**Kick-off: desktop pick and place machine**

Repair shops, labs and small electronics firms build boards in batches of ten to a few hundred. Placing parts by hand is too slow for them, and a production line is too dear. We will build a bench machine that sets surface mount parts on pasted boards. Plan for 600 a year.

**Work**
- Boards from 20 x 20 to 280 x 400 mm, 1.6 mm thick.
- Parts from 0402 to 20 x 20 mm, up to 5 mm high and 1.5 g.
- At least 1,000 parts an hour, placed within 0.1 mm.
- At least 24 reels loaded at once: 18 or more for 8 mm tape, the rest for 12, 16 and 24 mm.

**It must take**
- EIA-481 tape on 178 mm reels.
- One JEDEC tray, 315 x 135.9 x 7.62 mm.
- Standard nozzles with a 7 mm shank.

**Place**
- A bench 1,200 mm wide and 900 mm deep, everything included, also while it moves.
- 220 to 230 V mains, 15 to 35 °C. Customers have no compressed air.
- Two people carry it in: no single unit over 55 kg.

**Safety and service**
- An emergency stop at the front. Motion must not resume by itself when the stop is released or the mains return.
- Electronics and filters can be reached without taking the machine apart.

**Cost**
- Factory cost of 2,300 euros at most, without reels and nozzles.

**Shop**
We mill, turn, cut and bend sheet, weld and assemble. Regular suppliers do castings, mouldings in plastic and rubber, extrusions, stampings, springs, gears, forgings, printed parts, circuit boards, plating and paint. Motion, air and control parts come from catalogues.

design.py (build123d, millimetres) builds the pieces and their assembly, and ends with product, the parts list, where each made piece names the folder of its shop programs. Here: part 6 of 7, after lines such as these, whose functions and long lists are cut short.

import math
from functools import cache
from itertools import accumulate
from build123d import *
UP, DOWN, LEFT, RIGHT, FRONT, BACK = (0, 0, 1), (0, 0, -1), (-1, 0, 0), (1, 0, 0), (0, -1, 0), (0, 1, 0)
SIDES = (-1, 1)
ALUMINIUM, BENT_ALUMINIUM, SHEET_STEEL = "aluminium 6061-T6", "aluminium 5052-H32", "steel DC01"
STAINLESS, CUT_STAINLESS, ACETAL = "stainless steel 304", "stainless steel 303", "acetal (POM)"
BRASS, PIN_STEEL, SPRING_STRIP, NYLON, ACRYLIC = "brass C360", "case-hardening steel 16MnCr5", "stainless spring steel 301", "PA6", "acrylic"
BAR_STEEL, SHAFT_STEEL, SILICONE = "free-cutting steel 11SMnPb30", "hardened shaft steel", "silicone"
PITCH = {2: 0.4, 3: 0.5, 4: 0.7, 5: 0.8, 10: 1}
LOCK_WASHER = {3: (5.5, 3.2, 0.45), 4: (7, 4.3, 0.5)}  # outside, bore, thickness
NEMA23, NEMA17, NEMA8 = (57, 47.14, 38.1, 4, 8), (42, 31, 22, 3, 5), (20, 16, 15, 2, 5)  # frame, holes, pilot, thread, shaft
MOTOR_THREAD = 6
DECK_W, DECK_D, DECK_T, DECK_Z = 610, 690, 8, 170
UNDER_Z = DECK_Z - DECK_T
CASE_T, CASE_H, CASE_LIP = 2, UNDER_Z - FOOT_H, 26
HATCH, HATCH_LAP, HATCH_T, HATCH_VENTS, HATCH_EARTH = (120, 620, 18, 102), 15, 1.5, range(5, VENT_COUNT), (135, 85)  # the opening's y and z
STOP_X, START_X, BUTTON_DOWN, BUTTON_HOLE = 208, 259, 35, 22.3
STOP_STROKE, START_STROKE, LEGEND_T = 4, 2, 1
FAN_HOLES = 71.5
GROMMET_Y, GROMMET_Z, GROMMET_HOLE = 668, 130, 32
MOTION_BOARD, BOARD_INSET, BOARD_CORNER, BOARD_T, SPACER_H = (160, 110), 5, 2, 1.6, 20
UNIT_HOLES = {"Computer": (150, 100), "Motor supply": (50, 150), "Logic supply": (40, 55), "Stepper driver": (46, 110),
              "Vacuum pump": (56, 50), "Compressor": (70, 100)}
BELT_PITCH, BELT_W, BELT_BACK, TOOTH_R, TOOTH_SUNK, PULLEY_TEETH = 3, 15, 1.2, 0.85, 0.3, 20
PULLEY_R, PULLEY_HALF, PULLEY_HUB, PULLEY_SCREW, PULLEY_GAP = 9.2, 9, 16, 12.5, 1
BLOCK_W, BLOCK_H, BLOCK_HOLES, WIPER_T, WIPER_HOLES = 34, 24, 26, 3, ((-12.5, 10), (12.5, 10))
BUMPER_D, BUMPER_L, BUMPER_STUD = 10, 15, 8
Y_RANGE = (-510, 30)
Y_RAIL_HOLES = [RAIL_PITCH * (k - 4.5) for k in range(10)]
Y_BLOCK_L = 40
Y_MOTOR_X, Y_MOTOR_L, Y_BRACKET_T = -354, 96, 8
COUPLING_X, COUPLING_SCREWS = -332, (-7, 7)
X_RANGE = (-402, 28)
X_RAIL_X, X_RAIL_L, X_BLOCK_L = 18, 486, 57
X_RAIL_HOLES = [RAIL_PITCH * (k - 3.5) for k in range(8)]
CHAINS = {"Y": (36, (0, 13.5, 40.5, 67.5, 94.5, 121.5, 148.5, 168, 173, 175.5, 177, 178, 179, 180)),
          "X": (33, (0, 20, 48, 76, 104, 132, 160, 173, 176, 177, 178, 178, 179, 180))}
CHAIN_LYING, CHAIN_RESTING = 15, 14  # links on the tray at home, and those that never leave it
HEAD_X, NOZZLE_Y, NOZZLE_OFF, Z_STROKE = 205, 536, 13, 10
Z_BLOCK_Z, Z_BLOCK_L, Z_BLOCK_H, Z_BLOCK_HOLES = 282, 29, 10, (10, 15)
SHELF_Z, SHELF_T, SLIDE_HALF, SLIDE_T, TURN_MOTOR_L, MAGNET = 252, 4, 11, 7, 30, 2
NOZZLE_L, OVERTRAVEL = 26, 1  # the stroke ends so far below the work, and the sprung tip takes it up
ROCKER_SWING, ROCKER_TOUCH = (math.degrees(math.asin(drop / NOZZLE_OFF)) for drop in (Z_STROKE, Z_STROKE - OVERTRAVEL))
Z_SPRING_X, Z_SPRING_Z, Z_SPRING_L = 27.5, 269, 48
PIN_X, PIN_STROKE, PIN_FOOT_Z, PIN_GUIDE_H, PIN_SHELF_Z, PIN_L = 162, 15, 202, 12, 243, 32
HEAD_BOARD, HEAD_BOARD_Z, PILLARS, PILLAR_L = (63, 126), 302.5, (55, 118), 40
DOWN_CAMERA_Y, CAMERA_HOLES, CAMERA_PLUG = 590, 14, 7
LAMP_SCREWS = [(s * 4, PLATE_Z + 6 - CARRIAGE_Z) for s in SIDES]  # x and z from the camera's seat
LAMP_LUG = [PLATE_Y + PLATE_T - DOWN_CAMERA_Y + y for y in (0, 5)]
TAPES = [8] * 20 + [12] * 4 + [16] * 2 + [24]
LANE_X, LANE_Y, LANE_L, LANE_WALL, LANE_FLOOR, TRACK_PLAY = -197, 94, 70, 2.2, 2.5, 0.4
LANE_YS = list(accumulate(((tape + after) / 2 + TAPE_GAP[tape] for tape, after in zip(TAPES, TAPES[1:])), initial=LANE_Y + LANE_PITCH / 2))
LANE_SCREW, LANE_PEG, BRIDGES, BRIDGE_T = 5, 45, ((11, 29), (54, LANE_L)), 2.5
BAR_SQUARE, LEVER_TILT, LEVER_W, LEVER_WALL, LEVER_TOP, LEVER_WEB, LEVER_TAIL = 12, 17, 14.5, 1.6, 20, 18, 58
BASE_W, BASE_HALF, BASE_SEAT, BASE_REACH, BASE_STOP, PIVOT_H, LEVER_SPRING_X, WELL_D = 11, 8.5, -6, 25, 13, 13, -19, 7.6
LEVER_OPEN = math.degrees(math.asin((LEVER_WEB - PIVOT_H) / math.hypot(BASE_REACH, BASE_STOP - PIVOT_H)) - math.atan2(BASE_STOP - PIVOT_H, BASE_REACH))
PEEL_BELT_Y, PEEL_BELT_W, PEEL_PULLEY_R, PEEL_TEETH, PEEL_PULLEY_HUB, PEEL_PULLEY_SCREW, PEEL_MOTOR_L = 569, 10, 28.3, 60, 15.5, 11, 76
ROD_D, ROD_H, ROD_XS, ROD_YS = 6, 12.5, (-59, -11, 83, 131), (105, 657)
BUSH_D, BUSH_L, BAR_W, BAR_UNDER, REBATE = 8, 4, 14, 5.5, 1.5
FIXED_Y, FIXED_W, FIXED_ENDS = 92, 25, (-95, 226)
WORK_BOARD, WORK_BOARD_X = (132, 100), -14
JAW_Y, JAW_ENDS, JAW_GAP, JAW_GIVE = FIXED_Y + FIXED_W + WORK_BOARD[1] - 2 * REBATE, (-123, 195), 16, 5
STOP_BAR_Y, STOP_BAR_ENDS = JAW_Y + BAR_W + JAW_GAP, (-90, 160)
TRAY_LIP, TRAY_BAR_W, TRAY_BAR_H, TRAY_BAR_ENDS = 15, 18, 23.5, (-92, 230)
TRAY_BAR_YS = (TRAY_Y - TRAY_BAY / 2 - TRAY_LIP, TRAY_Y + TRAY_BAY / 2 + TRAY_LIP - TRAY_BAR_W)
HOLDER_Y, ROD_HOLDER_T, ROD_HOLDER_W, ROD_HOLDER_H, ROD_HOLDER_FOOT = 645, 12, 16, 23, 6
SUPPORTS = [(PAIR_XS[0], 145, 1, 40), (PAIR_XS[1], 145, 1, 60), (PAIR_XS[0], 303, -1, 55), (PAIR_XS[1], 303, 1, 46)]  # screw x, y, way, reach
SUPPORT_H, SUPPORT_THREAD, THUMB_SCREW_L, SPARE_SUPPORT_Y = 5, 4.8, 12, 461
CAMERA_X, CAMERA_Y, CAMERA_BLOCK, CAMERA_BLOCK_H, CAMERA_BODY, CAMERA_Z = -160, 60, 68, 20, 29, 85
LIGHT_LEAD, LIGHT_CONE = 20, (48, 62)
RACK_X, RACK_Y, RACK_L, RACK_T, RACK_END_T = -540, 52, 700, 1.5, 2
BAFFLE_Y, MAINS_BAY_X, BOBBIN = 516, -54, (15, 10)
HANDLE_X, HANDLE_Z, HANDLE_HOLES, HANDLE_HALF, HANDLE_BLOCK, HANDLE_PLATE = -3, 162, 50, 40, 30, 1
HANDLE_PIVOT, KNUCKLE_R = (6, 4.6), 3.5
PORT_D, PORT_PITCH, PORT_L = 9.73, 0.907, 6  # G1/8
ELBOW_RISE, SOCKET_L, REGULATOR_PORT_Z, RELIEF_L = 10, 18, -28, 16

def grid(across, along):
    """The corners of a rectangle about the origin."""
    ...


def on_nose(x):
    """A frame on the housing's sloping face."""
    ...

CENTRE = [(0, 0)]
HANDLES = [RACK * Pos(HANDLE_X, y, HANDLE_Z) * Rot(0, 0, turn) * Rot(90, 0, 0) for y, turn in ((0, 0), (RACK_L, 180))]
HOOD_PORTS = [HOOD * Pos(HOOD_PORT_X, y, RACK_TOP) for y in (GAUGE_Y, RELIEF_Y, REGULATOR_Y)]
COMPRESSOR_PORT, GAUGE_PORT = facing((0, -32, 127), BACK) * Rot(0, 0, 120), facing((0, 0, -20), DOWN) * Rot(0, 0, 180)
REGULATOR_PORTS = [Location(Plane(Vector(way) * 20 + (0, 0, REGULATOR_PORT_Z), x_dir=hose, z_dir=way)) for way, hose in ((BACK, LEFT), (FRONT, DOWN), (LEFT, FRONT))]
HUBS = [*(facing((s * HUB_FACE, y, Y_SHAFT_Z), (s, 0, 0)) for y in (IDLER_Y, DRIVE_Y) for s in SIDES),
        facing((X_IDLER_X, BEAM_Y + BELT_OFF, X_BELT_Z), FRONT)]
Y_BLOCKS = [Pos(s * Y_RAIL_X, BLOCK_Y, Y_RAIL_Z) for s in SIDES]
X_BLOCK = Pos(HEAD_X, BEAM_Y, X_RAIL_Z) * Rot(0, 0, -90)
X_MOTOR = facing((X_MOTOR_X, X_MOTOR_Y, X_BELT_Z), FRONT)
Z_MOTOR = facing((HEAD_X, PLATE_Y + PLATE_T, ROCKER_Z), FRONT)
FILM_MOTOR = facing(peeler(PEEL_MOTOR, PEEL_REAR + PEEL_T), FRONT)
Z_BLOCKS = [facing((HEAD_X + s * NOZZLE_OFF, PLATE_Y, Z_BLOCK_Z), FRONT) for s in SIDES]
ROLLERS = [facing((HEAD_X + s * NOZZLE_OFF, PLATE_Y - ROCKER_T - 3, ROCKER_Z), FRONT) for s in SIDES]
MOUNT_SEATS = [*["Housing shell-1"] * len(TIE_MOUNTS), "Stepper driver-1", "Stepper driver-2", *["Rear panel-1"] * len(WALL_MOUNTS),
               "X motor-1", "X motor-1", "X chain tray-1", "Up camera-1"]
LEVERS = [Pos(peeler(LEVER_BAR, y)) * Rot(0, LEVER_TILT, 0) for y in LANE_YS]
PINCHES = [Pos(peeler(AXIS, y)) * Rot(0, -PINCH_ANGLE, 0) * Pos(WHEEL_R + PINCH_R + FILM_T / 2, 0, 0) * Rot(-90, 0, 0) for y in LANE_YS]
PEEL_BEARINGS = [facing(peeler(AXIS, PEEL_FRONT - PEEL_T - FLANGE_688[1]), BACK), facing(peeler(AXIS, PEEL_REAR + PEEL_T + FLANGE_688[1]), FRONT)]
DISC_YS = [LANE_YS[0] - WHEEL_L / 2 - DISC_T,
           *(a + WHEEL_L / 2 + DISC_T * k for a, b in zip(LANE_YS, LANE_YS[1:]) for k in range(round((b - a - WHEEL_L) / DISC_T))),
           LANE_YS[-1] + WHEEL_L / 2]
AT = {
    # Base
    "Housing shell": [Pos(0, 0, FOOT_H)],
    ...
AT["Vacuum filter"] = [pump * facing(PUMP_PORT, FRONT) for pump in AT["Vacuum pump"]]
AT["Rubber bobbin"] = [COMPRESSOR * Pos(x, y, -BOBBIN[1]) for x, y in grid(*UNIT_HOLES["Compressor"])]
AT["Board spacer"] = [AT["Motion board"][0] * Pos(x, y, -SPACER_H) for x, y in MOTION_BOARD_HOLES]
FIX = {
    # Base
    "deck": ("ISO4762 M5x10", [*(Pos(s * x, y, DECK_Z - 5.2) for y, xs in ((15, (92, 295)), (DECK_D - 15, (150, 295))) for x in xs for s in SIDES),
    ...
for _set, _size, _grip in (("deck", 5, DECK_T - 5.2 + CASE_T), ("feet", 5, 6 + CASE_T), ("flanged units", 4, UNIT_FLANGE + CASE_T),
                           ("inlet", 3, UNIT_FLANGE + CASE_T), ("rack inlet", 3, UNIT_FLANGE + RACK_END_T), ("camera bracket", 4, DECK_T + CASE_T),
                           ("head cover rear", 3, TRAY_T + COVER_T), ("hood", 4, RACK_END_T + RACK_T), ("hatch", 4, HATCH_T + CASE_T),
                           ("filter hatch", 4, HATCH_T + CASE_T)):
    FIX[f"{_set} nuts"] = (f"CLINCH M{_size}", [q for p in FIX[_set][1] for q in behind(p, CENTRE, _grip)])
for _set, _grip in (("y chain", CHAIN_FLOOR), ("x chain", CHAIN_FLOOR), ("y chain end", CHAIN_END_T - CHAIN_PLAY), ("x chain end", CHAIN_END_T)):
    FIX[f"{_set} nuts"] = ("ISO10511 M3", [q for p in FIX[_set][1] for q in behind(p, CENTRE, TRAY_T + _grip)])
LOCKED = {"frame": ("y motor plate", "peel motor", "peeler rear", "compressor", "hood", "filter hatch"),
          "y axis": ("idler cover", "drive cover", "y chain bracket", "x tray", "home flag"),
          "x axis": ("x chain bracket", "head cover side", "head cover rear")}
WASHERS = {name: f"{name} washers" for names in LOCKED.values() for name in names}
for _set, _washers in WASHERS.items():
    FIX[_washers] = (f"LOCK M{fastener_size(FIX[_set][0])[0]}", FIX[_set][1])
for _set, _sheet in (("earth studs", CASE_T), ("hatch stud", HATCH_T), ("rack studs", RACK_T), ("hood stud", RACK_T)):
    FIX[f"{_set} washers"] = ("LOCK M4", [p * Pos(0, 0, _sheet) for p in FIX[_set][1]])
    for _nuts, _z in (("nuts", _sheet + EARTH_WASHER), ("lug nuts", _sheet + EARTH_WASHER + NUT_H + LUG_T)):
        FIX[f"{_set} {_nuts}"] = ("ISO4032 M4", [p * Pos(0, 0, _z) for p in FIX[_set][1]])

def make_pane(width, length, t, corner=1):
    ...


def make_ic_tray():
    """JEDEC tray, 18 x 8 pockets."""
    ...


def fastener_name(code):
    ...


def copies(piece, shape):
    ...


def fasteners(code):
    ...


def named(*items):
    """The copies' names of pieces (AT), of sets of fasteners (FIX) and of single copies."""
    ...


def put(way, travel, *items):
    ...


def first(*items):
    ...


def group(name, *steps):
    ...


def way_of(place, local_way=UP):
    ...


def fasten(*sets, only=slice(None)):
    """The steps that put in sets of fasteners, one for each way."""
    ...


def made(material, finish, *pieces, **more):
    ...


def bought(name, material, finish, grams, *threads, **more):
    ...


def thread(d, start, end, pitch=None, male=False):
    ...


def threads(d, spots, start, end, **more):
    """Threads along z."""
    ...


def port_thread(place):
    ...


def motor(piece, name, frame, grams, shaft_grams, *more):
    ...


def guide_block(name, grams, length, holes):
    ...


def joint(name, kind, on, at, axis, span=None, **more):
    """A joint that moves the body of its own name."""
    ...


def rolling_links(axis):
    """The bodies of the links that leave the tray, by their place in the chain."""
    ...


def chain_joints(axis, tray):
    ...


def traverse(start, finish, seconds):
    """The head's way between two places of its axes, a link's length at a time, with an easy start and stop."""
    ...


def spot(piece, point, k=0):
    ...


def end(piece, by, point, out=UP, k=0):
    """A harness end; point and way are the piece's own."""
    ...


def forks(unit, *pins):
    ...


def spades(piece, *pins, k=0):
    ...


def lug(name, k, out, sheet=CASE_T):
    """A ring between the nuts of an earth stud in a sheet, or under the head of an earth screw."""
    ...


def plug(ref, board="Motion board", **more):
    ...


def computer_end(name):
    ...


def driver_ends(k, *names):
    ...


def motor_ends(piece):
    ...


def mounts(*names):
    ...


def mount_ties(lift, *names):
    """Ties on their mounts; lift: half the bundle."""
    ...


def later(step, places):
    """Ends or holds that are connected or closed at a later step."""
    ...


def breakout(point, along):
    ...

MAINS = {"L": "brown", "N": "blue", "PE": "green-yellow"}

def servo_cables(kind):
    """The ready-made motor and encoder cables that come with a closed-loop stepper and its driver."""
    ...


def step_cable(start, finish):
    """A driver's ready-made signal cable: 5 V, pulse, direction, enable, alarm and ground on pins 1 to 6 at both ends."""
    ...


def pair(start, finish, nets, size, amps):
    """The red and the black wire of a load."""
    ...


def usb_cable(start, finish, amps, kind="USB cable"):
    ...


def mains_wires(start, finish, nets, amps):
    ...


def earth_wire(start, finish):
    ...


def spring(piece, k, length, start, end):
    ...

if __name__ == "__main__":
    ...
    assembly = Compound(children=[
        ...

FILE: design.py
        *copies("Work board", make_pane(*WORK_BOARD, BOARD_T)),  # Work board
        *copies("IC tray", make_ic_tray()),  # IC tray

        *fasteners("ISO4762 M2x5"),  # Cap screw M2x5
        *fasteners("ISO4762 M2x8"),  # Cap screw M2x8
        *fasteners("ISO4762 M2x12"),  # Cap screw M2x12
        *fasteners("ISO4762 M3x6"),  # Cap screw M3x6
        *fasteners("ISO4762 M3x8"),  # Cap screw M3x8
        *fasteners("ISO4762 M3x10"),  # Cap screw M3x10
        *fasteners("ISO4762 M3x12"),  # Cap screw M3x12
        *fasteners("ISO4762 M3x16"),  # Cap screw M3x16
        *fasteners("ISO4762 M3x20"),  # Cap screw M3x20
        *fasteners("ISO4762 M4x10"),  # Cap screw M4x10
        *fasteners("ISO4762 M4x12"),  # Cap screw M4x12
        *fasteners("ISO4762 M4x16"),  # Cap screw M4x16
        *fasteners("ISO4762 M4x20"),  # Cap screw M4x20
        *fasteners("ISO4762 M4x30"),  # Cap screw M4x30
        *fasteners("ISO4762 M4x40"),  # Cap screw M4x40
        *fasteners("ISO4762 M4x60"),  # Cap screw M4x60
        *fasteners("ISO4762 M5x10"),  # Cap screw M5x10
        *fasteners("ISO4762 M5x12"),  # Cap screw M5x12
        *fasteners("ISO4762 M5x16"),  # Cap screw M5x16
        *fasteners("ISO7380 M3x6"),  # Button screw M3x6
        *fasteners("ISO7380 M3x8"),  # Button screw M3x8
        *fasteners("ISO7380 M3x10"),  # Button screw M3x10
        *fasteners("ISO7380 M4x6"),  # Button screw M4x6
        *fasteners("ISO7380 M4x8"),  # Button screw M4x8
        *fasteners("ISO7380 M4x10"),  # Button screw M4x10
        *fasteners("ISO7380 M4x12"),  # Button screw M4x12
        *fasteners("ISO7380 M5x10"),  # Button screw M5x10
        *fasteners("ISO10642 M3x10"),  # Countersunk screw M3x10
        *fasteners("ISO4026 M3x3"),  # Set screw M3x3
        *fasteners("ISO4026 M3x4"),  # Set screw M3x4
        *fasteners("ISO4026 M4x5"),  # Set screw M4x5
        *fasteners("DIN1469 3x12"),  # Grooved pin 3x12
        *fasteners("DIN1469 3x24"),  # Grooved pin 3x24
        *fasteners("ISO2338 3x14"),  # Dowel pin 3x14
        *fasteners("CLINCH M3"),  # Clinch nut M3
        *fasteners("CLINCH M4"),  # Clinch nut M4
        *fasteners("CLINCH M5"),  # Clinch nut M5
        *fasteners("ISO2338 4x12"),  # Dowel pin 4x12
        *fasteners("ISO2338 4x20"),  # Dowel pin 4x20
        *fasteners("ISO2338 6x45"),  # Dowel pin 6x45
        *fasteners("STUD M4x12"),  # Earth stud M4x12
        *fasteners("ISO4032 M4"),  # Nut M4
        *fasteners("ISO10511 M3"),  # Lock nut M3
        *fasteners("LOCK M3"),  # Lock washer M3
        *fasteners("LOCK M4"),  # Lock washer M4
    ])

    WHITE, BLUE, BLACK, BLACK_ANODISED = "#e4e5e1 paint", "#1f4bb0 paint", "#1c1c1e paint", "#1c1c1e anodised aluminium"
    Y_GUIDE, X_GUIDE, Z_GUIDE = "linear guide size 15, short block, rail 616", "linear guide size 15, rail 486", "miniature linear guide size 9, rail 75"
    Y_CARRIER, X_CARRIER = "energy chain 15 x 30 R35, 36 links with end brackets", "energy chain 15 x 22 R35, 33 links with end brackets"
    STOP_UNIT, START_UNIT = "emergency stop switch 22 mm, latching, 10 A", "metal push button switch 22 mm"
    CYLINDER, REGULATOR = "pin air cylinder bore 6 stroke 15, spring return, plain rod, 4 bar", "filter regulator G1/8, 0 to 7 bar"
    SHAFT_BEARING, PEEL_BEARING = "flanged ball bearing F698 8x19x6", "flanged ball bearing F688 8x16x5"
    HANDLE, GAUGE = "folding case handle 80", "panel pressure gauge 40, 0 to 10 bar"
    BOTH, LANES = (1, 2), range(1, len(TAPES) + 1)
    NOSE_OUT, LEVER_UP = way_of(on_nose(0)), way_of(LEVERS[0])
    PIVOTS, AXLES = named("Lever pin")[:len(TAPES)], named("Lever pin")[len(TAPES):]
    BUSHES = [named("Ball bush"), *(named("Bar bush")[k:k + len(ROD_XS)] for k in range(0, len(AT["Bar bush"]), len(ROD_XS)))]
    ROD_CLAMPS = {"Front tray bar-1": named("Rod clamp")[:2], "Rear tray bar-1": named("Rod clamp")[2:]}

    BARS = ("Moving bar-1", "Stop bar-1", "Front tray bar-1", "Rear tray bar-1")
    SEATS = ("Front left post-1", "Front right post-1", "Rear left post-1", "Rear right post-1", "X idler bracket-1")
    COVERS = {"idler cover": ("Idler cover wrap", "Idler cover outer cheek", "Idler cover inner cheek"),
              "drive cover": ("Drive cover wrap", "Drive cover inner cheek", "Drive cover outer cheek"),
              "head cover": ("Head cover wrap", "Head cover left cheek", "Head cover right cheek")}
    REAR_BAR_TRAVEL = HOLDER_Y - TRAY_BAR_W - TRAY_BAR_YS[1]
    FRONT_BAR_TRAVEL = HOLDER_Y - 2 * TRAY_BAR_W - TRAY_BAR_YS[0]
    CLAMP_RANGE = (FIXED_Y + FIXED_W - JAW_Y, HOLDER_Y - 2 * TRAY_BAR_W - BAR_W - STOP_BAR_Y)
    # Posts and thumb screws are unscrewed before the clamp is set to another board
    SUPPORT_PARTS = [(piece, k + 1) for piece in ("Support post", "Thumb screw") for k in range(len(SUPPORTS))]
    UNSCREWED = 360 * 40
    BELT_RATIO = -360 / (PULLEY_TEETH * BELT_PITCH)
    PICK_X = LANE_X + BRIDGES[0][1] + 7
    LEFT_NOZZLE, RIGHT_NOZZLE = (HEAD_X + s * NOZZLE_OFF for s in SIDES)
    # The clutch stack goes onto the peel shaft from its front end
    STACK = ["Stack spacer", *(copy for _, copy in sorted(zip([*LANE_YS, *DISC_YS], named(*(f"@peel wheel {k}" for k in LANES), "Clutch disc")), reverse=True))]

    def inner_rings(*hubs):
        return [f"Shaft bearing inner ring-{2 * hub + k}" for hub in hubs for k in BOTH]

    def bearings_into(hub):
        return [put(way_of(HUBS[hub], way), 10, f"Shaft bearing outer ring-{2 * hub + k}", f"Shaft bearing inner ring-{2 * hub + k}") for k, way in zip(BOTH, (UP, DOWN))]

    def pulley_onto(hub, name):
        return [put(way_of(HUBS[hub]), 50, f"Pulley spacer-{hub + 1}"), put(way_of(HUBS[hub]), 50, f"Pulley-{hub + 1}"), *fasten(f"{name} pulley")]

    def rail_down(screws, caps, holes, rider, shift):
        """Screws and caps of rails; the block is pushed off the last hole."""
        return [step for items in (named(screws), caps) for last in [items[len(holes) - 1::len(holes)]]
                for step in (put(UP, 25, *[copy for copy in items if copy not in last]), {**put(UP, 25, *last), "aside": dict.fromkeys(rider, shift)})]

    def under_lip(*items):
        return {"put": named(*items), "path": [[0, 0, 60], [-CASE_LIP, 0, 0], [0, 0, 100]]}

    def cover(name, *more):
        wrap, left, right = COVERS[name]
        return group(name, first(wrap), put(LEFT, 20, left), put(RIGHT, 20, right), *more)

    def clip_on(*items):
        """Each link's eyes are spread over the pins of the one before."""
        return [{"put": [copy], "in_place": "opened"} for copy in named(*items)]

    def tour(*stations):
        places = [(0, 0), *((x - tool, y - NOZZLE_Y) for tool, (x, y), _, _ in stations)]
        return [step for start, finish, (*_, seconds, work) in zip(places, places[1:], stations) for step in (*traverse(start, finish, seconds), *work)]

    product = {
        "name": "desktop pick and place machine",
        "yearly": 600,
        "pieces": {
            **made(SHEET_STEEL, WHITE, "Housing shell", "Left side panel", "Right side panel", "Service hatch", "Rear panel", "Filter hatch", "Tape chute",
                   "Camera bracket", "Rack front plate", "Rack rear plate", "Rack wall", "Rack floor", "Rack partition", "Mains baffle"),
            **made(SHEET_STEEL, BLUE, "Pump hood"),
            **made(ALUMINIUM, BLUE, "Divider comb"),
            **made(ALUMINIUM, "aluminium", "Deck", "Front left post", "Front right post", "Rear left post", "Rear right post", "Y bar", "Y motor plate", "Y motor bracket",
                   "Left saddle", "Right saddle", "Belt tensioner", "Y belt clamp", "Beam", "X idler bracket", "X motor bracket", "Valve manifold", "Vacuum cap", "Fixed bar", "Moving bar",
                   "Stop bar", "Front tray bar", "Rear tray bar", "Rod holder", "Pocket block", "Reel rod", "Spool collar", "Clutch collar", "Stack spacer"),
            **made(BAR_STEEL, "zinc steel", "Lever bar", "Rod clamp"),
            **made(SHEET_STEEL, "zinc steel", "Home flag"),
            **made(ALUMINIUM, "aluminium", "Support arm", threads=threads(4, CENTRE, SUPPORT_H, 0)),
            **made(CUT_STAINLESS, "stainless steel", "Support post", threads=threads(4, CENTRE, 0, -SUPPORT_THREAD, male=True)),
            **made(ALUMINIUM, BLACK_ANODISED, "Head carriage", "X belt clamp", "Head plate", "Nozzle slide", "Rocker", "Camera block"),
            **made(ALUMINIUM, BLACK_ANODISED, "Pin bracket", threads=threads(10, CENTRE, PIN_SHELF_Z - PIN_FOOT_Z, PIN_SHELF_Z - PIN_FOOT_Z - 5, pitch=1)),
            **made(BENT_ALUMINIUM, BLACK, *(piece for pieces in COVERS.values() for piece in pieces), "X chain bracket"),
            **made(SHEET_STEEL, BLACK, "Y chain bracket", "X chain tray"),
            **made(STAINLESS, "stainless steel", "Y chain tray", "Stripper hanger", "Clutch disc", "Chip cover", "Divider", "Pulley spacer", "Lever pin"),
            **made(STAINLESS, "#7d7a75 stainless steel", "Peeler front plate", "Peeler rear plate"),
            **made(CUT_STAINLESS, "stainless steel", "Idler shaft", "Cross shaft", "Stripper rod", "Spool rod", "Tape rod", "Peel shaft"),
            **made(SHAFT_STEEL, "steel", "Clamp rod"),
            **made(BRASS, "brass", "Nozzle holder"),
            **made(PIN_STEEL, "steel", "Drag pin"),
            **made(ACRYLIC, "#2238b0 plastic", "Head window"),
            **made(ACETAL, "black plastic", *(f"Tape lane {width}" for width in sorted(set(TAPES))), "Bar bush", "Pin bush"),
            **made(ACETAL, "white plastic", "Film spool", "Peel wheel", "Lever base", "Peel lever"),
            **made(SILICONE, "white rubber", "Peel tyre"),
            **made(NYLON, "#8d918a plastic", "Pinch wheel"),
            **made(SPRING_STRIP, "stainless steel", "Tape leaf spring", flexible=True),
            **made(STAINLESS, "stainless steel", "Z spring", "Clutch spring", "Lever spring", "Clamp spring"),
            **made("FR4", "green plastic", "Motion board", "Head board"),
            **{fastener_name(code): {"bought": code, "finish": "stainless steel"} for code, _ in FIX.values()},
            **{f"Grooved pin 3x{length}": bought(f"grooved pin with neck DIN 1469 3 x {length}", STAINLESS, "stainless steel", grams) for length, grams in ((12, 0.6), (24, 1.3))},
            **{f"Lock washer M{d}": bought(f"serrated lock washer {bore} x {outside} x {t}", "spring steel", "zinc steel", grams)
               for (d, (outside, bore, t)), grams in zip(LOCK_WASHER.items(), (0.05, 0.09))},
            **motor("Y motor", "closed-loop stepper motor NEMA 23, 2 N m, 36 V 4 A, with encoder and sockets", NEMA23, 1200, 16),
            **motor("X motor", "closed-loop stepper motor NEMA 23, 1 N m, 36 V 3 A, with encoder", NEMA23, 830, 16),
            **motor("Peel motor", "stepper motor NEMA 23, 1.3 N m, 36 V 1.5 A, long shaft, with socket", NEMA23, 1000, 21),
            **motor("Z motor", "stepper motor NEMA 17, 0.28 N m, 36 V 1.3 A", NEMA17, 220, 6),
            **motor("Nozzle motor", "hollow-shaft stepper motor NEMA 8, 0.018 N m, 0.6 A", NEMA8, 55, 6,
                    *threads(NEMA8[3], grid(NEMA8[1], NEMA8[1])[::3], -TURN_MOTOR_L, MOTOR_THREAD - TURN_MOTOR_L)),
            "Y rail": bought(Y_GUIDE, "steel", "steel", 770),
            "Y block": guide_block(Y_GUIDE, 85, Y_BLOCK_L, grid(BLOCK_HOLES, 0)[::2]),
            "Y block wiper": bought(Y_GUIDE, "PA6", "#b3202a plastic", 2),
            "X rail": bought(X_GUIDE, "steel", "steel", 610),
            "X block": guide_block(X_GUIDE, 145, X_BLOCK_L, grid(BLOCK_HOLES, BLOCK_HOLES)),
            "X block wiper": bought(X_GUIDE, "PA6", "#b3202a plastic", 2),
            "Z rail": bought(Z_GUIDE, "steel", "steel", 28),
            "Z block": bought(Z_GUIDE, "steel", "steel", 16, *threads(3, grid(*Z_BLOCK_HOLES), Z_BLOCK_H, Z_BLOCK_H - 3)),
            "Grease nipple": bought("grease nipple M4 for size 15 guides", "brass", "chrome", 1.4, *threads(4, CENTRE, 0, -WIPER_T - 4, male=True)),
            "Rail cap": bought("rail hole cap C4", "PA6", "#1e8a5a plastic", 0.1),
            "Buffer": bought("rubber buffer 12 x 16, counterbored for M4", "rubber", "black rubber", 1.6),
            "Bumper": bought("polyurethane bumper 10 x 15, 90 Shore A, stud M4 x 8", "rubber PU", "black rubber", 2.5, *threads(4, CENTRE, 0, -BUMPER_STUD, male=True)),
            "Ball bush": bought("linear ball bearing LM6UU 6x12x19", "steel", "blackened steel", 8),
            "Shaft bearing outer ring": bought(SHAFT_BEARING, "steel", "steel", 6),
            "Shaft bearing inner ring": bought(SHAFT_BEARING, "steel", "steel", 2.4),
            **{f"Rocker roller {ring} ring": {"bought": "BEARING 683"} for ring in ("outer", "inner")},
            "Peel bearing outer ring": bought(PEEL_BEARING, "steel", "steel", 3),
            "Peel bearing inner ring": bought(PEEL_BEARING, "steel", "steel", 1.4),
            "Pulley": bought("timing pulley 3M, 20 teeth, bore 8", "aluminium", "aluminium", 14, thread(4, (9, 0, PULLEY_SCREW), (4, 0, PULLEY_SCREW))),
            "Peel pulley": bought("timing pulley 3M, 60 teeth, bore 8", "aluminium", "aluminium", 90, thread(4, (10, 0, PEEL_PULLEY_SCREW), (4, 0, PEEL_PULLEY_SCREW))),
            "Y belt": bought("toothed belt 3M, 15 wide, steel cord, 1340 long", "rubber PU", "black rubber", 45),
            "X belt": bought("toothed belt 3M, 15 wide, steel cord, 1198 long", "rubber PU", "black rubber", 40),
            "Peel belt": bought("toothed belt 372-3M, 10 wide", "rubber CR", "black rubber", 9),
            "Coupling": bought("flexible shaft coupling 20 x 25, bores 8", "aluminium", "aluminium", 16, *(thread(4, (10, 0, z), (4, 0, z)) for z in COUPLING_SCREWS)),
            "Y chain anchor": bought(Y_CARRIER, "PA6", "black plastic", 6),
            "Y chain link": bought(Y_CARRIER, "PA6", "black plastic", 7),
            "Y chain end": bought(Y_CARRIER, "PA6", "black plastic", 11),
            "X chain anchor": bought(X_CARRIER, "PA6", "black plastic", 6),
            "X chain link": bought(X_CARRIER, "PA6", "black plastic", 6),
            "X chain end": bought(X_CARRIER, "PA6", "black plastic", 10),
            "Foot": bought("rubber machine foot 40 x 14 with steel washer", "rubber", "black rubber", 20),
            "Stop legend plate": bought("emergency stop legend plate 60", "ABS", "#f0dc30 plastic", 3),
            "Emergency stop switch": bought(STOP_UNIT, "PA6", "grey plastic", 35, *threads(22, CENTRE, 0, -14, pitch=1, male=True)),
            "Emergency stop button": bought(STOP_UNIT, "PA6", "#dc2a35 plastic", 12),
            "Start switch": bought(START_UNIT, "stainless steel", "stainless steel", 28, *threads(22, CENTRE, 0, -14, pitch=1, male=True)),
            "Start button": bought(START_UNIT, "stainless steel", "stainless steel", 5),
            "Switch nut": bought("panel nut M22 x 1", "brass", "chrome", 7, *threads(22, CENTRE, 0, 5, pitch=1)),
            "Air bulkhead": bought("push-in bulkhead union M12 for 6 mm tube", "brass", "chrome", 20, *threads(12, CENTRE, 0, -14, pitch=1, male=True)),
            "Bulkhead nut": bought("panel nut M12 x 1", "brass", "chrome", 4, *threads(12, CENTRE, 0, 4, pitch=1)),
            "Hose fitting": bought("push-in fitting M5 for 4 mm tube, with seal ring", "brass", "chrome", 3, *threads(5, CENTRE, 0, -4, male=True)),
            "Hose barb": bought("barb fitting M5 for 4 mm tube, with seal ring", "brass", "chrome", 1.5, *threads(5, CENTRE, 0, -3.5, male=True)),
            "Hose reducer": bought("push-in reducer from 6 to 4 mm tube", "PBT-GF30", "black plastic", 2),
            "Computer": bought("fanless industrial computer 12 V 20 W", "aluminium", "dark grey paint", 1200, *threads(4, grid(*UNIT_HOLES["Computer"]), 0, 6)),
            "Motor supply": bought("enclosed power supply 230 V to 36 V 200 W", "aluminium", "aluminium", 660, *threads(4, grid(*UNIT_HOLES["Motor supply"]), 0, 6)),
            "Logic supply": bought("enclosed power supply 230 V to 12 V 75 W", "aluminium", "aluminium", 250, *threads(4, grid(*UNIT_HOLES["Logic supply"]), 0, 6)),
            "Stepper driver": bought("closed-loop stepper driver 24 to 50 V 5 A", "aluminium", "black paint", 280),
            "Vacuum pump": bought("diaphragm vacuum pump 12 V 7 W, -85 kPa, 5 l/min", "aluminium", "grey plastic", 280),
            "Vacuum filter": bought("in-line vacuum filter 10 um, push-in for 6 and 4 mm tube", "PC", "clear", 5),
            "Board spacer": bought("hexagon spacer M3 x 20, tapped through", "brass", "brass", 3, *threads(3, CENTRE, 0, SPACER_H)),
            "Proximity sensor": bought("inductive proximity sensor 8 x 8 x 22, 12 V, NPN", "PBT-GF30", "black plastic", 3),
            "Pin sensor": bought("inductive proximity sensor 8 x 8 x 20, 12 V, NPN", "PBT-GF30", "black plastic", 3),
            "Grommet": bought("rubber grommet, hole 32, bore 27", "rubber", "black rubber", 2.8),
            "Head grommet": bought("rubber grommet, hole 17, bore 12", "rubber", "black rubber", 1.5),
            "Lead bush": bought("nylon cable bush, hole 5, bore 4, 8 long", "PA6", "black plastic", 0.1),
            "Tie mount": bought("adhesive cable tie mount 19 x 19", "PA6", "white plastic", 0.8),
            "Fan": bought("fan 80 x 25, 12 V 2 W, with M4 inserts", "PBT-GF30", "black plastic", 80, *threads(4, grid(FAN_HOLES, FAN_HOLES), 0, 25)),
            "Mains inlet": bought("mains inlet C14 250 V with 3.15 A fuse, switch and filter", "PA6", "black plastic", 90),
            "Shaft seal": bought("rotary shaft lip seal 5 x 9 x 2, springless, low friction", "rubber NBR", "black rubber", 0.1),
            "Face seal": {"bought": "ORING 2.5x1", "finish": "black rubber"},
            "Slide magnet": {"bought": "MAGNET 2x2"},
            "Board pillar": bought("round spacer 5 x 40, M3 male and female", "aluminium", "aluminium", 2,
                                   *threads(3, CENTRE, 0, -6, male=True), *threads(3, CENTRE, PILLAR_L, PILLAR_L - 7)),
            "Detent ball": {"bought": "BALL 3"},
            "Detent band": bought("silicone band 10 x 1.5 x 6", "silicone", "#d8c430 plastic", 0.3),
            "Nozzle": bought("placement nozzle, shank 7, sprung tip 1.2", "steel", "blackened steel", 4),
            "Pin cylinder": bought(CYLINDER, "brass", "chrome", 15, *threads(10, CENTRE, 20, -7, pitch=1, male=True)),
            "Pin cylinder rod": bought(CYLINDER, "stainless steel", "stainless steel", 2),
            "Cylinder nut": bought("lock nut M10 x 1", "brass", "chrome", 1.2, *threads(10, CENTRE, 0, 3, pitch=1)),
            "Down camera": bought("USB camera 5 V 1.5 W with lens and ring light", "aluminium", "black paint", 45, *threads(3, grid(CAMERA_HOLES, 0)[::2], 0, -6),
                                  *(thread(3, *((x, y, z) for y in LAMP_LUG)) for x, z in LAMP_SCREWS)),
            "Up camera": bought("USB camera 29 mm, 5 V 2 W, with C-mount lens", "aluminium", "black paint", 130,
                                *(thread(3, (x, -CAMERA_BODY / 2, z), (x, 6 - CAMERA_BODY / 2, z)) for x, z in grid(CAMERA_HOLES, CAMERA_HOLES))),
            "Ring light": bought("red LED ring light 50, 12 V 2 W", "PC", "#c8322c plastic", 18),
            "Camera window": bought("glass window 33.8 x 2", "glass", "clear", 4.5),
            "Solenoid valve": bought("3/2 solenoid valve 10 mm, 12 V 1 W", "PBT-GF30", "grey plastic", 14),
            "Thumb screw": bought("knurled thumb screw DIN 464 M4 x 12", "stainless steel", "stainless steel", 9, *threads(4, CENTRE, 0, -THUMB_SCREW_L, male=True)),
            "Calibration chip": bought("ceramic calibration chip 7 x 7 x 1", "ceramic", "white plastic", 0.2),
            "Rack handle": bought(HANDLE, "stainless steel", "stainless steel", 42, *threads(4, grid(HANDLE_HOLES, 0)[::2], 0, 5)),
            "Rack handle grip": bought(HANDLE, "stainless steel", "stainless steel", 43),
            "Compressor": bought("oil-free piston compressor 230 V 60 W, 5 bar, 12 l/min, continuous duty, with thermal cut-out", "aluminium", "black paint", 2600,
                                 *threads(4, grid(*UNIT_HOLES["Compressor"]), 0, 6), port_thread(COMPRESSOR_PORT)),
            "Rubber bobbin": bought("rubber anti-vibration mount 15 x 10, M4 male and female", "rubber NR", "black rubber", 5,
                                    *threads(4, CENTRE, 0, 4.5), *threads(4, CENTRE, BOBBIN[1], BOBBIN[1] + 6, male=True)),
            **{f"Air {kind}": bought(f"push-in swivel {kind} G1/8 for 6 mm tube, with seal ring", "brass", "chrome", 14,
                                     *threads(PORT_D, CENTRE, 0, -PORT_L, pitch=PORT_PITCH, male=True)) for kind in ("tee", "elbow")},
            "Pressure gauge": bought(GAUGE, "steel", "black paint", 55, *threads(40, CENTRE, 0, -20, pitch=1.5, male=True), port_thread(GAUGE_PORT)),
            "Gauge dial": bought(GAUGE, "aluminium", "white paint", 3),
            "Gauge glass": bought(GAUGE, "PC", "clear", 2),
            "Gauge nut": bought("panel nut M40 x 1.5", "PA6", "black plastic", 4, *threads(40, CENTRE, 0, 5, pitch=1.5)),
            "Relief valve": bought("adjustable relief valve set to 4.5 bar, 20 l/min, M12 bulkhead, for 6 mm tube", "brass", "chrome", 22, *threads(12, CENTRE, 0, -RELIEF_L, pitch=1, male=True)),
            "Regulator": bought(REGULATOR, "aluminium", "black paint", 190, *threads(30, CENTRE, 6, -RACK_T, pitch=1.5, male=True), *map(port_thread, REGULATOR_PORTS)),
            "Regulator knob": bought(REGULATOR, "PA6", "black plastic", 10),
            "Regulator nut": bought("ring nut M30 x 1.5", "PA6", "black plastic", 1, *threads(30, CENTRE, 0, 4, pitch=1.5)),
            "Tape reel": bought("reel 178 for 8 mm tape", "PS", "#ececf2 plastic", 45, prop=True),
            "Carrier tape": bought("paper carrier tape 8 mm with parts", "card", "#f2f0e8 plastic", 75, prop=True),
            "Cover film": bought("cover tape 5.4 mm", "PET", "white plastic", 0.1, prop=True, flexible=True),
            "Work board": bought("circuit board 132 x 100 to be populated", "FR4", "#3fae74 plastic", 40, prop=True),
            "IC tray": bought("JEDEC tray", "PS", "black plastic", 150, prop=True),
        },
        "bodies": {
            # The rack stands free beside the machine, the reels turn on its rods, and support arms and chip cover shift once their screws are eased
            "frame": ["Housing shell-1"],
            "y axis": named("Beam", "Y block", "Y block wiper", "Left saddle", "Right saddle", "Belt tensioner", "jack screws", "Y belt clamp", "X rail", *named("Rail cap")[-len(X_RAIL_HOLES):], "Buffer",
                            "X idler bracket", "Shaft bearing outer ring-9", "Shaft bearing outer ring-10", "X motor bracket", "X motor", "X belt",
                            *COVERS["idler cover"], *COVERS["drive cover"], "Y chain bracket", "Y chain end", "X chain tray", "X chain anchor", *named("X chain link")[:CHAIN_RESTING],
                            *named("Grease nipple")[:2], *named("grease plugs")[:2], "jack nuts", "guide pins", *map(WASHERS.get, LOCKED["y axis"]),
                            "y wipers", "saddles", "y belt clamps", "beam", "x rail", "x buffers", "x idler bracket", "x motor bracket", "x motor", "idler cover", "drive cover",
                            "y chain bracket", "y chain end", "y chain end nuts", "x tray", "x chain", "x chain nuts", "Home flag", "home flag",
                            "Proximity sensor-2", "x sensor", *mounts("x motor", "x sensor", "x fixed")),
            "y shaft": named("Cross shaft", "Y motor shaft", "Coupling", "Pulley-3", "Pulley-4", "Pulley spacer-3", "Pulley spacer-4", *inner_rings(2, 3),
                             "coupling", "left drive pulley", "right drive pulley"),
            **{name: named(f"Idler shaft-{k}", f"Pulley-{hub + 1}", f"Pulley spacer-{hub + 1}", *inner_rings(hub), f"{name} end", f"{name} pulley")
               for k, (name, hub) in enumerate((("left idler", 0), ("right idler", 1), ("x idler", 4)), 1)},
            "x rotor": named("X motor shaft", "Pulley-6", "x motor pulley"),
            "x axis": named("Head plate", "X block", "X block wiper", "Head carriage", "X belt clamp", "X chain bracket", "X chain end", "Z rail", "Z spring", "Z motor",
                            "Pin bracket", "Pin bush", "Lead bush", "Pin cylinder", "Cylinder nut", "Down camera", "Valve manifold", "Solenoid valve", "Hose fitting", "Head board",
                            "Board pillar", *named("Hose barb")[2:], *named("Face seal")[2:], "Head grommet", *COVERS["head cover"], "Head window",
                            "x wipers", "carriage", "x belt clamp", "down camera", "camera lamp", "x chain bracket", "x chain end", "x chain end nuts", "head plate", "z rails", "upper z stops", "lower z stops",
                            "spring anchors", "z motor", "pin bracket", "manifold", "valves", "gallery plugs", "head board", "head cover side", "head cover rear",
                            "head cover rear nuts", "Pin sensor", "pin sensor", "Grease nipple-3", named("grease plugs")[2], *map(WASHERS.get, LOCKED["x axis"])),
            **{body: [f"{axis} chain link-{k + 1}"] for axis in CHAINS for k, body in rolling_links(axis).items()},
            "z rocker": named("Rocker", "Z motor shaft", "Rocker roller inner ring", "rocker", "rollers"),
            **{f"roller {k}": [f"Rocker roller outer ring-{k}"] for k in BOTH},
            **{f"nozzle lift {k}": named(f"Nozzle slide-{k}", f"Z block-{k}", f"Nozzle motor-{k}", f"Slide magnet-{k}", f"Vacuum cap-{k}", f"Shaft seal-{k}",
                                         f"Hose barb-{k}", f"slide {k}", f"slide anchor {k}", f"nozzle motor {k}", f"vacuum cap {k}") for k in BOTH},
            **{f"nozzle turn {k}": named(f"Nozzle holder-{k}", f"Nozzle motor shaft-{k}", f"Face seal-{k}", f"Detent ball-{2 * k - 1}", f"Detent ball-{2 * k}",
                                         f"Detent band-{k}", f"Nozzle-{k}", f"nozzle holder {k}") for k in BOTH},
            "drag pin": named("Drag pin", "Pin cylinder rod", "pin collar"),
            "peel": named("Peel shaft", "Peel bearing inner ring", "Peel wheel", "Peel tyre", "Clutch disc", "Stack spacer", "Clutch spring", "Clutch collar", "Peel pulley",
                          "peel shaft ends", "clutch collar", "peel pulley"),
            "peel rotor": named("Peel motor shaft", "Pulley-7", "peel motor pulley"),
            **{f"lever {k}": [f"Peel lever-{k}", PIVOTS[k - 1], AXLES[k - 1]] for k in LANES},
            **{f"pinch {k}": [f"Pinch wheel-{k}"] for k in LANES},
            "clamp width": named("Stop bar", *BUSHES[1], "Clamp spring", "stop bar", "jaw stop"),
            "clamp give": named("Moving bar", *BUSHES[0], "jaw guides"),
            "front tray bar": named("Front tray bar", *BUSHES[2], *ROD_CLAMPS["Front tray bar-1"], "front tray bar"),
            "rear tray bar": named("Rear tray bar", *BUSHES[3], *ROD_CLAMPS["Rear tray bar-1"], "rear tray bar"),
            **{f"{piece.lower()} {k}": [f"{piece}-{k}"] for piece, k in SUPPORT_PARTS},
            "board": named("Work board"),
            "tray": named("IC tray"),
            "emergency stop": named("Emergency stop button"),
            "start": named("Start button"),
            "air pressure": named("Regulator knob"),
            **{f"handle {k}": [f"Rack handle grip-{k}"] for k in BOTH},
        },
        "joins": [
            # Stitch welds at the sheet corners, before coating
            *([f"{a}-1", f"{b}-1", "weld"] for a in ("Housing shell", "Rear panel") for b in ("Left side panel", "Right side panel")),
            ["Housing shell-1", "Rear panel-1", "weld"],
            *([f"{a}-1", f"{b}-1", "weld"] for a in ("Rack wall", "Rack floor") for b in ("Rack front plate", "Rack rear plate", "Rack partition", "Mains baffle")),
            *([f"{wrap}-1", f"{cheek}-1", "weld"] for wrap, *cheeks in COVERS.values() for cheek in cheeks),
            *([nut, f"{sheet}-1", "press"] for nut, sheet in zip(named("deck nuts"), ["Housing shell"] * 4 + ["Rear panel"] * 4 + ["Left side panel"] * 2 + ["Right side panel"] * 2)),
            *([nut, f"{sheet}-1", "press"] for nuts, sheet in (("feet", "Housing shell"), ("flanged units", "Housing shell"), ("inlet", "Rear panel"), ("hood", "Pump hood"),
                                                              ("rack inlet", "Rack rear plate"), ("hatch", "Right side panel"), ("filter hatch", "Rear panel"),
                                                              ("camera bracket", "Camera bracket"), ("head cover rear", "Head cover wrap")) for nut in named(f"{nuts} nuts")),
            *([stud, f"{sheet}-1", "press"] for studs, sheet in (("earth studs", "Housing shell"), ("hatch stud", "Service hatch"), ("rack studs", "Rack floor"),
                                                                ("hood stud", "Pump hood")) for stud in named(studs)),
            *([ring, SEATS[k // 2], "press"] for k, ring in enumerate(named("Shaft bearing outer ring"))),
            *([ring, shaft, "glue"] for shaft, hubs in zip(named("Idler shaft", "Cross shaft"), ([0], [1], [4], [2, 3])) for ring in inner_rings(*hubs)),  # retaining compound
            *([ring, plate, "press"] for ring, plate in zip(named("Peel bearing outer ring"), named("Peeler front plate", "Peeler rear plate"))),
            *([cap, ("Y rail-1", "Y rail-2", "X rail-1")[k // len(Y_RAIL_HOLES)], "press"] for k, cap in enumerate(named("Rail cap"))),
            *([pin, saddle, "press"] for pin, saddle in zip(named("guide pins"), named("Left saddle", "Right saddle"))),
            *([f"Shaft seal-{k}", f"Vacuum cap-{k}", "press"] for k in BOTH),
            *([f"Peel tyre-{k}", f"Peel wheel-{k}", "press"] for k in LANES),
            *([rail, holder, "clamp"] for rail, holder in zip(named("Clamp rod"), named("Rod holder"))),
            *([pin, "Head plate-1", "press"] for pin in named("upper z stops", "lower z stops", "spring anchors")),
            *([*named(f"slide anchor {k}"), f"Nozzle slide-{k}", "press"] for k in BOTH),
            *([pin, lever, "press"] for pins in (PIVOTS, AXLES) for pin, lever in zip(pins, named("Peel lever"))),
            *([sleeve, BARS[0], "glue"] for sleeve in BUSHES[0]),  # retaining compound
            *([sleeve, bar, "press"] for bar, bushes in zip(BARS[1:], BUSHES[1:]) for sleeve in bushes),
            [*named("jaw stop"), "Stop bar-1", "press"],
            *([dowel, "Deck-1", "press"] for dowel in named("post dowels")),
            *([f"Detent band-{k}", f"Nozzle holder-{k}", "press"] for k in BOTH),  # stretched over holder and balls
            *([mount, seat, "glue"] for mount, seat in zip(named("Tie mount"), MOUNT_SEATS)),
            *([f"Slide magnet-{k}", f"Nozzle slide-{k}", "glue"] for k in BOTH),
            ["Hose reducer-1", "Air bulkhead-1", "press"],  # held by the union's collet
            *([sleeve, "Pin bracket-1", "press"] for sleeve in named("Pin bush", "Lead bush")),
            *([f"Vacuum filter-{k}", f"Vacuum pump-{k}", "press"] for k in BOTH),  # held by the filter's collet
            ["Head window-1", "Head cover wrap-1", "glue"],
            ["Camera window-1", "Ring light-1", "glue"],
            *([reel, rail, "rests"] for reel in named("Tape reel") for rail in named("Reel rod")),
            *([tape, reel, "linked"] for tape, reel in zip(named("Carrier tape"), named("Tape reel"))),
        ],
        "joints": [
            joint("y axis", "slide", "frame", Y_BLOCKS[0], BACK, Y_RANGE),
            joint("y shaft", "hinge", "frame", HUBS[2], RIGHT),
            joint("left idler", "hinge", "frame", HUBS[0], RIGHT),
            joint("right idler", "hinge", "frame", HUBS[1], RIGHT),
            joint("x axis", "slide", "y axis", X_BLOCK, RIGHT, X_RANGE),
            joint("x rotor", "hinge", "y axis", X_MOTOR, BACK),
            joint("x idler", "hinge", "y axis", HUBS[4], BACK),
            *chain_joints("Y", "frame"),
            *chain_joints("X", "y axis"),
            joint("z rocker", "hinge", "x axis", Z_MOTOR, BACK, (-ROCKER_SWING, ROCKER_SWING)),
            *(joint(f"roller {k}", "hinge", "z rocker", ROLLERS[k - 1], BACK) for k in BOTH),
            *(joint(f"nozzle lift {k}", "slide", "x axis", Z_BLOCKS[k - 1], UP, (-Z_STROKE, 0)) for k in BOTH),
            *(joint(f"nozzle turn {k}", "hinge", f"nozzle lift {k}", AT["Nozzle"][k - 1], UP, (-180, 180)) for k in BOTH),
            joint("drag pin", "slide", "x axis", AT["Drag pin"][0], UP, (-PIN_STROKE, 0)),
            joint("peel", "hinge", "frame", PEEL_BEARINGS[0], FRONT),
            joint("peel rotor", "hinge", "frame", FILM_MOTOR, FRONT),
            *(joint(f"lever {k}", "hinge", "frame", LEVERS[k - 1] * Pos(0, 0, PIVOT_H), FRONT, (0, LEVER_OPEN)) for k in LANES),
            *(joint(f"pinch {k}", "hinge", f"lever {k}", PINCHES[k - 1], FRONT) for k in LANES),
            # Rod clamps lock the tray bars, and two set screws the clamp's width; the sprung jaw is pushed back to free the board
            joint("board", "slide", "frame", AT["Work board"][0], UP, (0, 30), loose=True),
            joint("tray", "slide", "frame", AT["IC tray"][0], UP, (0, 10), loose=True),
            joint("rear tray bar", "slide", "frame", AT["Bar bush"][8], BACK, (0, REAR_BAR_TRAVEL)),
            joint("front tray bar", "slide", "frame", AT["Bar bush"][4], BACK, (0, FRONT_BAR_TRAVEL), after={"rear tray bar": REAR_BAR_TRAVEL}),
            *(joint(f"{piece.lower()} {k}", "screw", "frame", AT[piece][k - 1], UP, (0, UNSCREWED), pitch=PITCH[4], comes_out=True) for piece, k in SUPPORT_PARTS),
            # The clamp opens to a board of 450, and the nozzles reach all of it
            joint("clamp width", "slide", "frame", AT["Bar bush"][0], BACK, CLAMP_RANGE,
                  after={"rear tray bar": REAR_BAR_TRAVEL, "front tray bar": FRONT_BAR_TRAVEL, **{f"{piece.lower()} {k}": UNSCREWED for piece, k in SUPPORT_PARTS}}),
            joint("clamp give", "slide", "clamp width", AT["Ball bush"][0], BACK, (-2, JAW_GIVE)),
            # The stop button latches and is twisted free, the start button springs back, and the regulator's knob has a few turns between its own stops
            joint("emergency stop", "slide", "frame", on_nose(STOP_X), NOSE_OUT, (-STOP_STROKE, 0), holds_by=named("Emergency stop switch", "Emergency stop button")),
            joint("start", "slide", "frame", on_nose(START_X), NOSE_OUT, (-START_STROKE, 0), holds_by=named("Start switch", "Start button")),
            joint("air pressure", "hinge", "frame", HOOD_PORTS[2], UP),
            *(joint(f"handle {k}", "hinge", "frame", place * Pos(0, *HANDLE_PIVOT), way_of(place, LEFT), (0, 90), holds_by="hand") for k, place in enumerate(HANDLES, 1)),
        ],
        "stops": [
            {"joint": "y axis", "at": Y_RANGE[0], "between": ["Left saddle-1", "Bumper-1"]},
            {"joint": "y axis", "at": Y_RANGE[1], "between": ["Left saddle-1", "Bumper-3"]},
            {"joint": "x axis", "at": X_RANGE[0], "between": ["X block wiper-1", "Buffer-1"]},
            {"joint": "x axis", "at": X_RANGE[1], "between": ["X block wiper-2", "Buffer-2"]},
            {"joint": "clamp give", "at": JAW_GIVE, "between": ["Moving bar-1", *named("jaw stop")]},
            *({"joint": f"nozzle lift {k}", "at": at, "between": [f"Z block-{k}", named(pins)[k - 1]]} for k in BOTH for at, pins in ((0, "upper z stops"), (-Z_STROKE, "lower z stops"))),
            *({"joint": f"lever {k}", "at": LEVER_OPEN, "between": [f"Peel lever-{k}", f"Lever base-{k}"]} for k in LANES),
            *({"joint": f"handle {k}", "at": 90, "between": [f"Rack handle grip-{k}", f"Rack handle-{k}"]} for k in BOTH),
        ],
        "loops": [{"between": [[*rolling_links(axis).values()][-1], f"{axis.lower()} axis"], "at": list(shoe.position), "axis": list(way_of(shoe, BACK))}
                  for axis in CHAINS for shoe in AT[f"{axis} chain end"]],
        "couples": [
            {"follows": "y shaft", "drive": "y axis", "ratio": BELT_RATIO, "between": ["Pulley-3", "Y belt clamp-1"], "belt": "Y belt-1"},
            {"follows": "left idler", "drive": "y shaft", "between": ["Pulley-1", "Pulley-3"], "belt": "Y belt-1"},
            {"follows": "right idler", "drive": "y shaft", "between": ["Pulley-2", "Pulley-4"], "belt": "Y belt-2"},
            {"follows": "x rotor", "drive": "x axis", "ratio": BELT_RATIO, "between": ["Pulley-6", "X belt clamp-1"], "belt": "X belt-1"},
            {"follows": "x idler", "drive": "x rotor", "between": ["Pulley-5", "Pulley-6"], "belt": "X belt-1"},
            {"follows": "peel rotor", "drive": "peel", "ratio": PEEL_TEETH / PULLEY_TEETH, "between": ["Pulley-7", "Peel pulley-1"], "belt": "Peel belt-1"},
            *({"follows": f"pinch {k}", "drive": "peel", "between": [f"Pinch wheel-{k}", f"Peel tyre-{k}"], "friction": True} for k in LANES),
        ],
        "followers": [{"joint": f"nozzle lift {k}", "between": [f"Nozzle slide-{k}", f"Rocker roller outer ring-{k}"], "toward": 1} for k in BOTH],
        "springs": [
            *(spring("Z spring", k - 1, Z_SPRING_L, f"nozzle lift {k}", "x axis") for k in BOTH),
            *(spring("Lever spring", k - 1, LEVER_WEB - BASE_SEAT, "frame", f"lever {k}") for k in LANES),
            *(spring("Clamp spring", k - 1, JAW_GAP, "clamp give", "clamp width") for k in BOTH),
        ],
        "drives": [
            {"joint": "y axis", "by": named("Y motor", "Y motor shaft"), "rated": 100, "peak": 190, "speed": 600, "brake": False},
            {"joint": "x axis", "by": named("X motor", "X motor shaft"), "rated": 55, "peak": 95, "speed": 600, "brake": False},
            {"joint": "z rocker", "by": named("Z motor", "Z motor shaft"), "rated": 0.2, "peak": 0.28, "speed": 1800, "brake": False},
            *({"joint": f"nozzle turn {k}", "by": [f"Nozzle motor-{k}", f"Nozzle motor shaft-{k}"], "rated": 0.012, "peak": 0.018, "speed": 1800, "brake": False} for k in BOTH),
            {"joint": "drag pin", "by": named("Pin cylinder", "Pin cylinder rod"), "rated": 7, "peak": 8, "speed": 300, "brake": False},
            {"joint": "peel", "by": named("Peel motor", "Peel motor shaft"), "rated": 2, "peak": 3.6, "speed": 360, "brake": False},
        ],
        # The payload is that of the largest nozzle; the fitted tip of 1.2 takes chips to 0.1 g
        "tools": [{"on": f"Nozzle-{k}", "at": spot("Nozzle", (0, 0, -NOZZLE_L), k - 1), "payload_kg": 0.002} for k in BOTH],
        # Supplies. Mains 220 V 0.5 A: inlet with fuse, switch and filter, to both power supplies; housing, hatch, supplies and deck are earthed on studs.
        # Mains 220 V 0.3 A: the rack's own inlet, to the compressor through its cut-out; it runs all the while, and the relief valve spills what the pin does not use.
        # Rack, hood and compressor are earthed.
        # 36 V 5.5 A from the motor supply to the motion board, and through the stop button and the board's latch to the X and Y drivers, the peel drive and the head board.
        # The latch drops out with the stop button or the mains, and only the start button sets it again.
        # 12 V 2 A from the motion board: vacuum pumps, fan, ring light and home sensors.
        # 36 V 1 A at the head board: the Z and nozzle motors, and its own 12 V for the three valves, the pin sensor and the lamps.
        # 12 V 2 A from the logic supply: the computer, which boots when it is powered; it takes the motion board and both cameras by USB.
        # X motor, encoder and sensor are reached through the Y chain; the head board, down camera, air and vacuum through both chains.
        "harnesses": [
            {"name": "Inlet earth", "after": "Tie mount-1", "ends": {"inlet": spades("Mains inlet", "PE"), "stud": lug("earth studs", 0, BACK)},
             "runs": [["inlet", 70, "stud"]], "wires": [earth_wire("inlet.PE", "stud.1")]},
            {"name": "Deck earth", "after": "Tie mount-1", "ends": {"stud": lug("earth studs", 2, FRONT), "deck": lug("deck earth", 0, BACK)},
             "runs": [["stud", 220, "deck"]], "wires": [earth_wire("stud.1", "deck.1")]},

            {"name": "Hatch earth", "after": "@hatch", "ends": {"stud": lug("earth studs", 3, FRONT), "hatch": lug("hatch stud", 0, DOWN, HATCH_T)},
             "runs": [["stud", 150, "hatch"]], "wires": [earth_wire("stud.1", "hatch.1")]},
            {"name": "Mains", "after": "Tie mount-1",
             "ends": {"inlet": spades("Mains inlet", "L", "N"), "motor supply": forks("Motor supply", *MAINS), "logic supply": forks("Logic supply", *MAINS),
                      "stud": lug("earth studs", 1, FRONT)},
             "holds": mount_ties(3, "mains rear", "mains middle", "mains front"),
             "runs": [["inlet", 115, "motor supply"], ["stud", 70, "motor supply"], ["motor supply", 100, "mains rear", 102, "mains middle", 102, "mains front", 95, "logic supply"]],
             "wires": [*mains_wires("inlet", "motor supply", "LN", 0.5), earth_wire("stud.1", "motor supply.PE"), *mains_wires("motor supply", "logic supply", MAINS, 0.15)]},
            {"name": "Low voltage", "after": "Tie mount-1",
             "ends": {"36 V": forks("Motor supply", "COM2", "V1"), "12 V": forks("Logic supply", "COM2", "V1"), "computer": computer_end("power"),
                      "stop": spades("Emergency stop switch"), "start": spades("Start switch"), "fan": end("Fan", "lead", (-38, -28, 25)),
                      **{ref: plug(ref) for ref in ("J1", "J4", "J12", "J16")}},
             "holds": {**mount_ties(3.5, "power rear", "power middle", "power board", "power front", "buttons"), **mount_ties(1.5, "by the fan")},
             "runs": [["power rear", 127, "power middle", 98, "power board", 143, "power front"], ["36 V", 115, "power rear"], ["computer", 110, "power rear"],
                      ["power middle", 105, "J1"], ["power middle", 150, "12 V"], ["power board", 105, "J4"], ["power board", 120, "J12"], ["power board", 120, "J16"],
                      ["power front", 88, "buttons"], ["buttons", 100, "stop"], ["buttons", 120, "start"], ["fan", 105, "by the fan", 110, "power rear"]],
             "wires": [["+36V_IN", "36 V.V1", "J1.1", "AWG18 red", 5.5], ["GND", "36 V.COM2", "J1.2", "AWG18 black", 5.5],
                       ["+36V", "J4.3", "stop.1", "AWG18 red", 5], ["+36V_STOP", "stop.2", "J4.1", "AWG18 orange", 5],
                       ["PC 12V", "12 V.V1", "computer.1", "AWG20 yellow", 2], ["PC 0V", "12 V.COM2", "computer.2", "AWG20 black", 2],
                       ["+5V", "J16.1", "start.1", "AWG22 white", 0.01], ["START", "start.2", "J16.2", "AWG22 grey", 0.01],
                       *pair("J12", "fan", ("+12V", "FAN"), "AWG24", 0.17)]},
            *({"name": f"{axis} driver", "after": "Tie mount-1", "ends": {"36 V": plug(f"J{2 + k}"), **driver_ends(k, "power")}, "holds": mount_ties(3, mount),
               "runs": [{"via": ["36 V", before, mount, after, "power"], "cover": "twisted"}], "wires": pair("36 V", "power", ("+36V_MOTOR", "GND"), "AWG18", amps)}
              for k, (axis, before, mount, after, amps) in enumerate((("Y", 90, "y driver", 95, 1.8), ("X", 85, "x driver", 80, 1.2)))),
            *({"name": f"{axis} pulses", "after": "Tie mount-1", "ends": {"pulses": plug(f"J{6 + k}"), **driver_ends(k, "step")}, "holds": mount_ties(2.5, lid),
               "runs": [["pulses", before, lid, after, "step"]], "cables": [step_cable("pulses", "step")]}
              for k, (axis, before, lid, after) in enumerate((("Y", 170, "y pulses", 110), ("X", 135, "x pulses", 110)))),
            {"name": "USB", "after": "Tie mount-1",
             "ends": {"camera": end("Up camera", "lead", (0, CAMERA_BODY / 2, -12), BACK), "J8": plug("J8", out=list(LEFT)),
                      "camera port": computer_end("camera"), "board port": computer_end("board")},
             "holds": {**mount_ties(2.5, "under camera", "data board"), **mount_ties(4, "data front", "data rear")},
             "runs": [["camera", 135, "under camera", 255, "data front", 92, "data rear", 90, "camera port"], ["J8", 100, "data board", 95, "data front"], ["data rear", 90, "board port"]],
             "cables": [usb_cable("camera", "camera port", 0.4), usb_cable("J8", "board port", 0.01)]},
            {"name": "Ring light", "after": "Tie mount-1",
             "ends": {"lamp": end("Ring light", "lead", (0, LIGHT_LEAD, 0), DOWN), "J11": plug("J11", fitted_in_place=True)}, "holds": mount_ties(1.5, "up camera", "light"),
             "runs": [["lamp", 120, "up camera", 140, "light", 145, "J11"]],
             "cables": [{"kind": "2x0.14 cable", "d": 3, "from": "lamp", "to": "J11", "amps": 0.17}]},  # the light's own lead, 12 V on pin 1
            {"name": "Y and peel motors", "after": "Tie mount-1",
             "ends": {**later("@peeler", {**motor_ends("Y motor"), **motor_ends("Peel motor")}), **driver_ends(0, "drive", "feedback"),
                      **{f"pump {k}": end("Vacuum pump", "lead", (-19, 60, 24), LEFT, k - 1) for k in BOTH}, **{ref: plug(ref) for ref in ("J5", "J9", "J10")}},
             "holds": {"y": breakout((Y_MOTOR_X - 20, GROMMET_Y + 3, UNDER_Z - 20), RIGHT), "in": breakout((-DECK_W / 2 - 12, GROMMET_Y, GROMMET_Z), RIGHT),
                       **mount_ties(5, "wall corner", "left corner", "left rear", "left middle"), **mount_ties(2.5, "left front", "pumps", "peel drive")},
             "runs": [["motor", 71, "y"], ["encoder", 85, "y"], ["peel", 110, [Y_MOTOR_X, GROMMET_Y + 25, GROMMET_Z - 25], "in"], ["y", 59, "in"],
                      {"via": ["in", 86, "wall corner", 148, "left corner", 55, "left rear", 115, "left middle"], "cover": "ties"},
                      ["left middle", 165, "drive"], ["left middle", 160, "feedback"],
                      ["pump 2", 140, "left front"], ["pump 1", 135, "pumps"], ["left middle", 147, "left front", 62, "peel drive", 125, "J5"],
                      ["left front", 120, "pumps", 140, "J9"], ["pumps", 150, "J10"]],
             "wires": [wire for k in BOTH for wire in pair(f"J{8 + k}", f"pump {k}", ("+12V", f"PUMP{k}"), "AWG22", 0.6)],
             "cables": [*servo_cables("cable"), {"kind": "4x0.25 cable", "d": 4.5, "from": "peel", "to": "J5", "amps": 1.5}]},  # ready-made: the two phases on pins 1, 2 and 3, 4
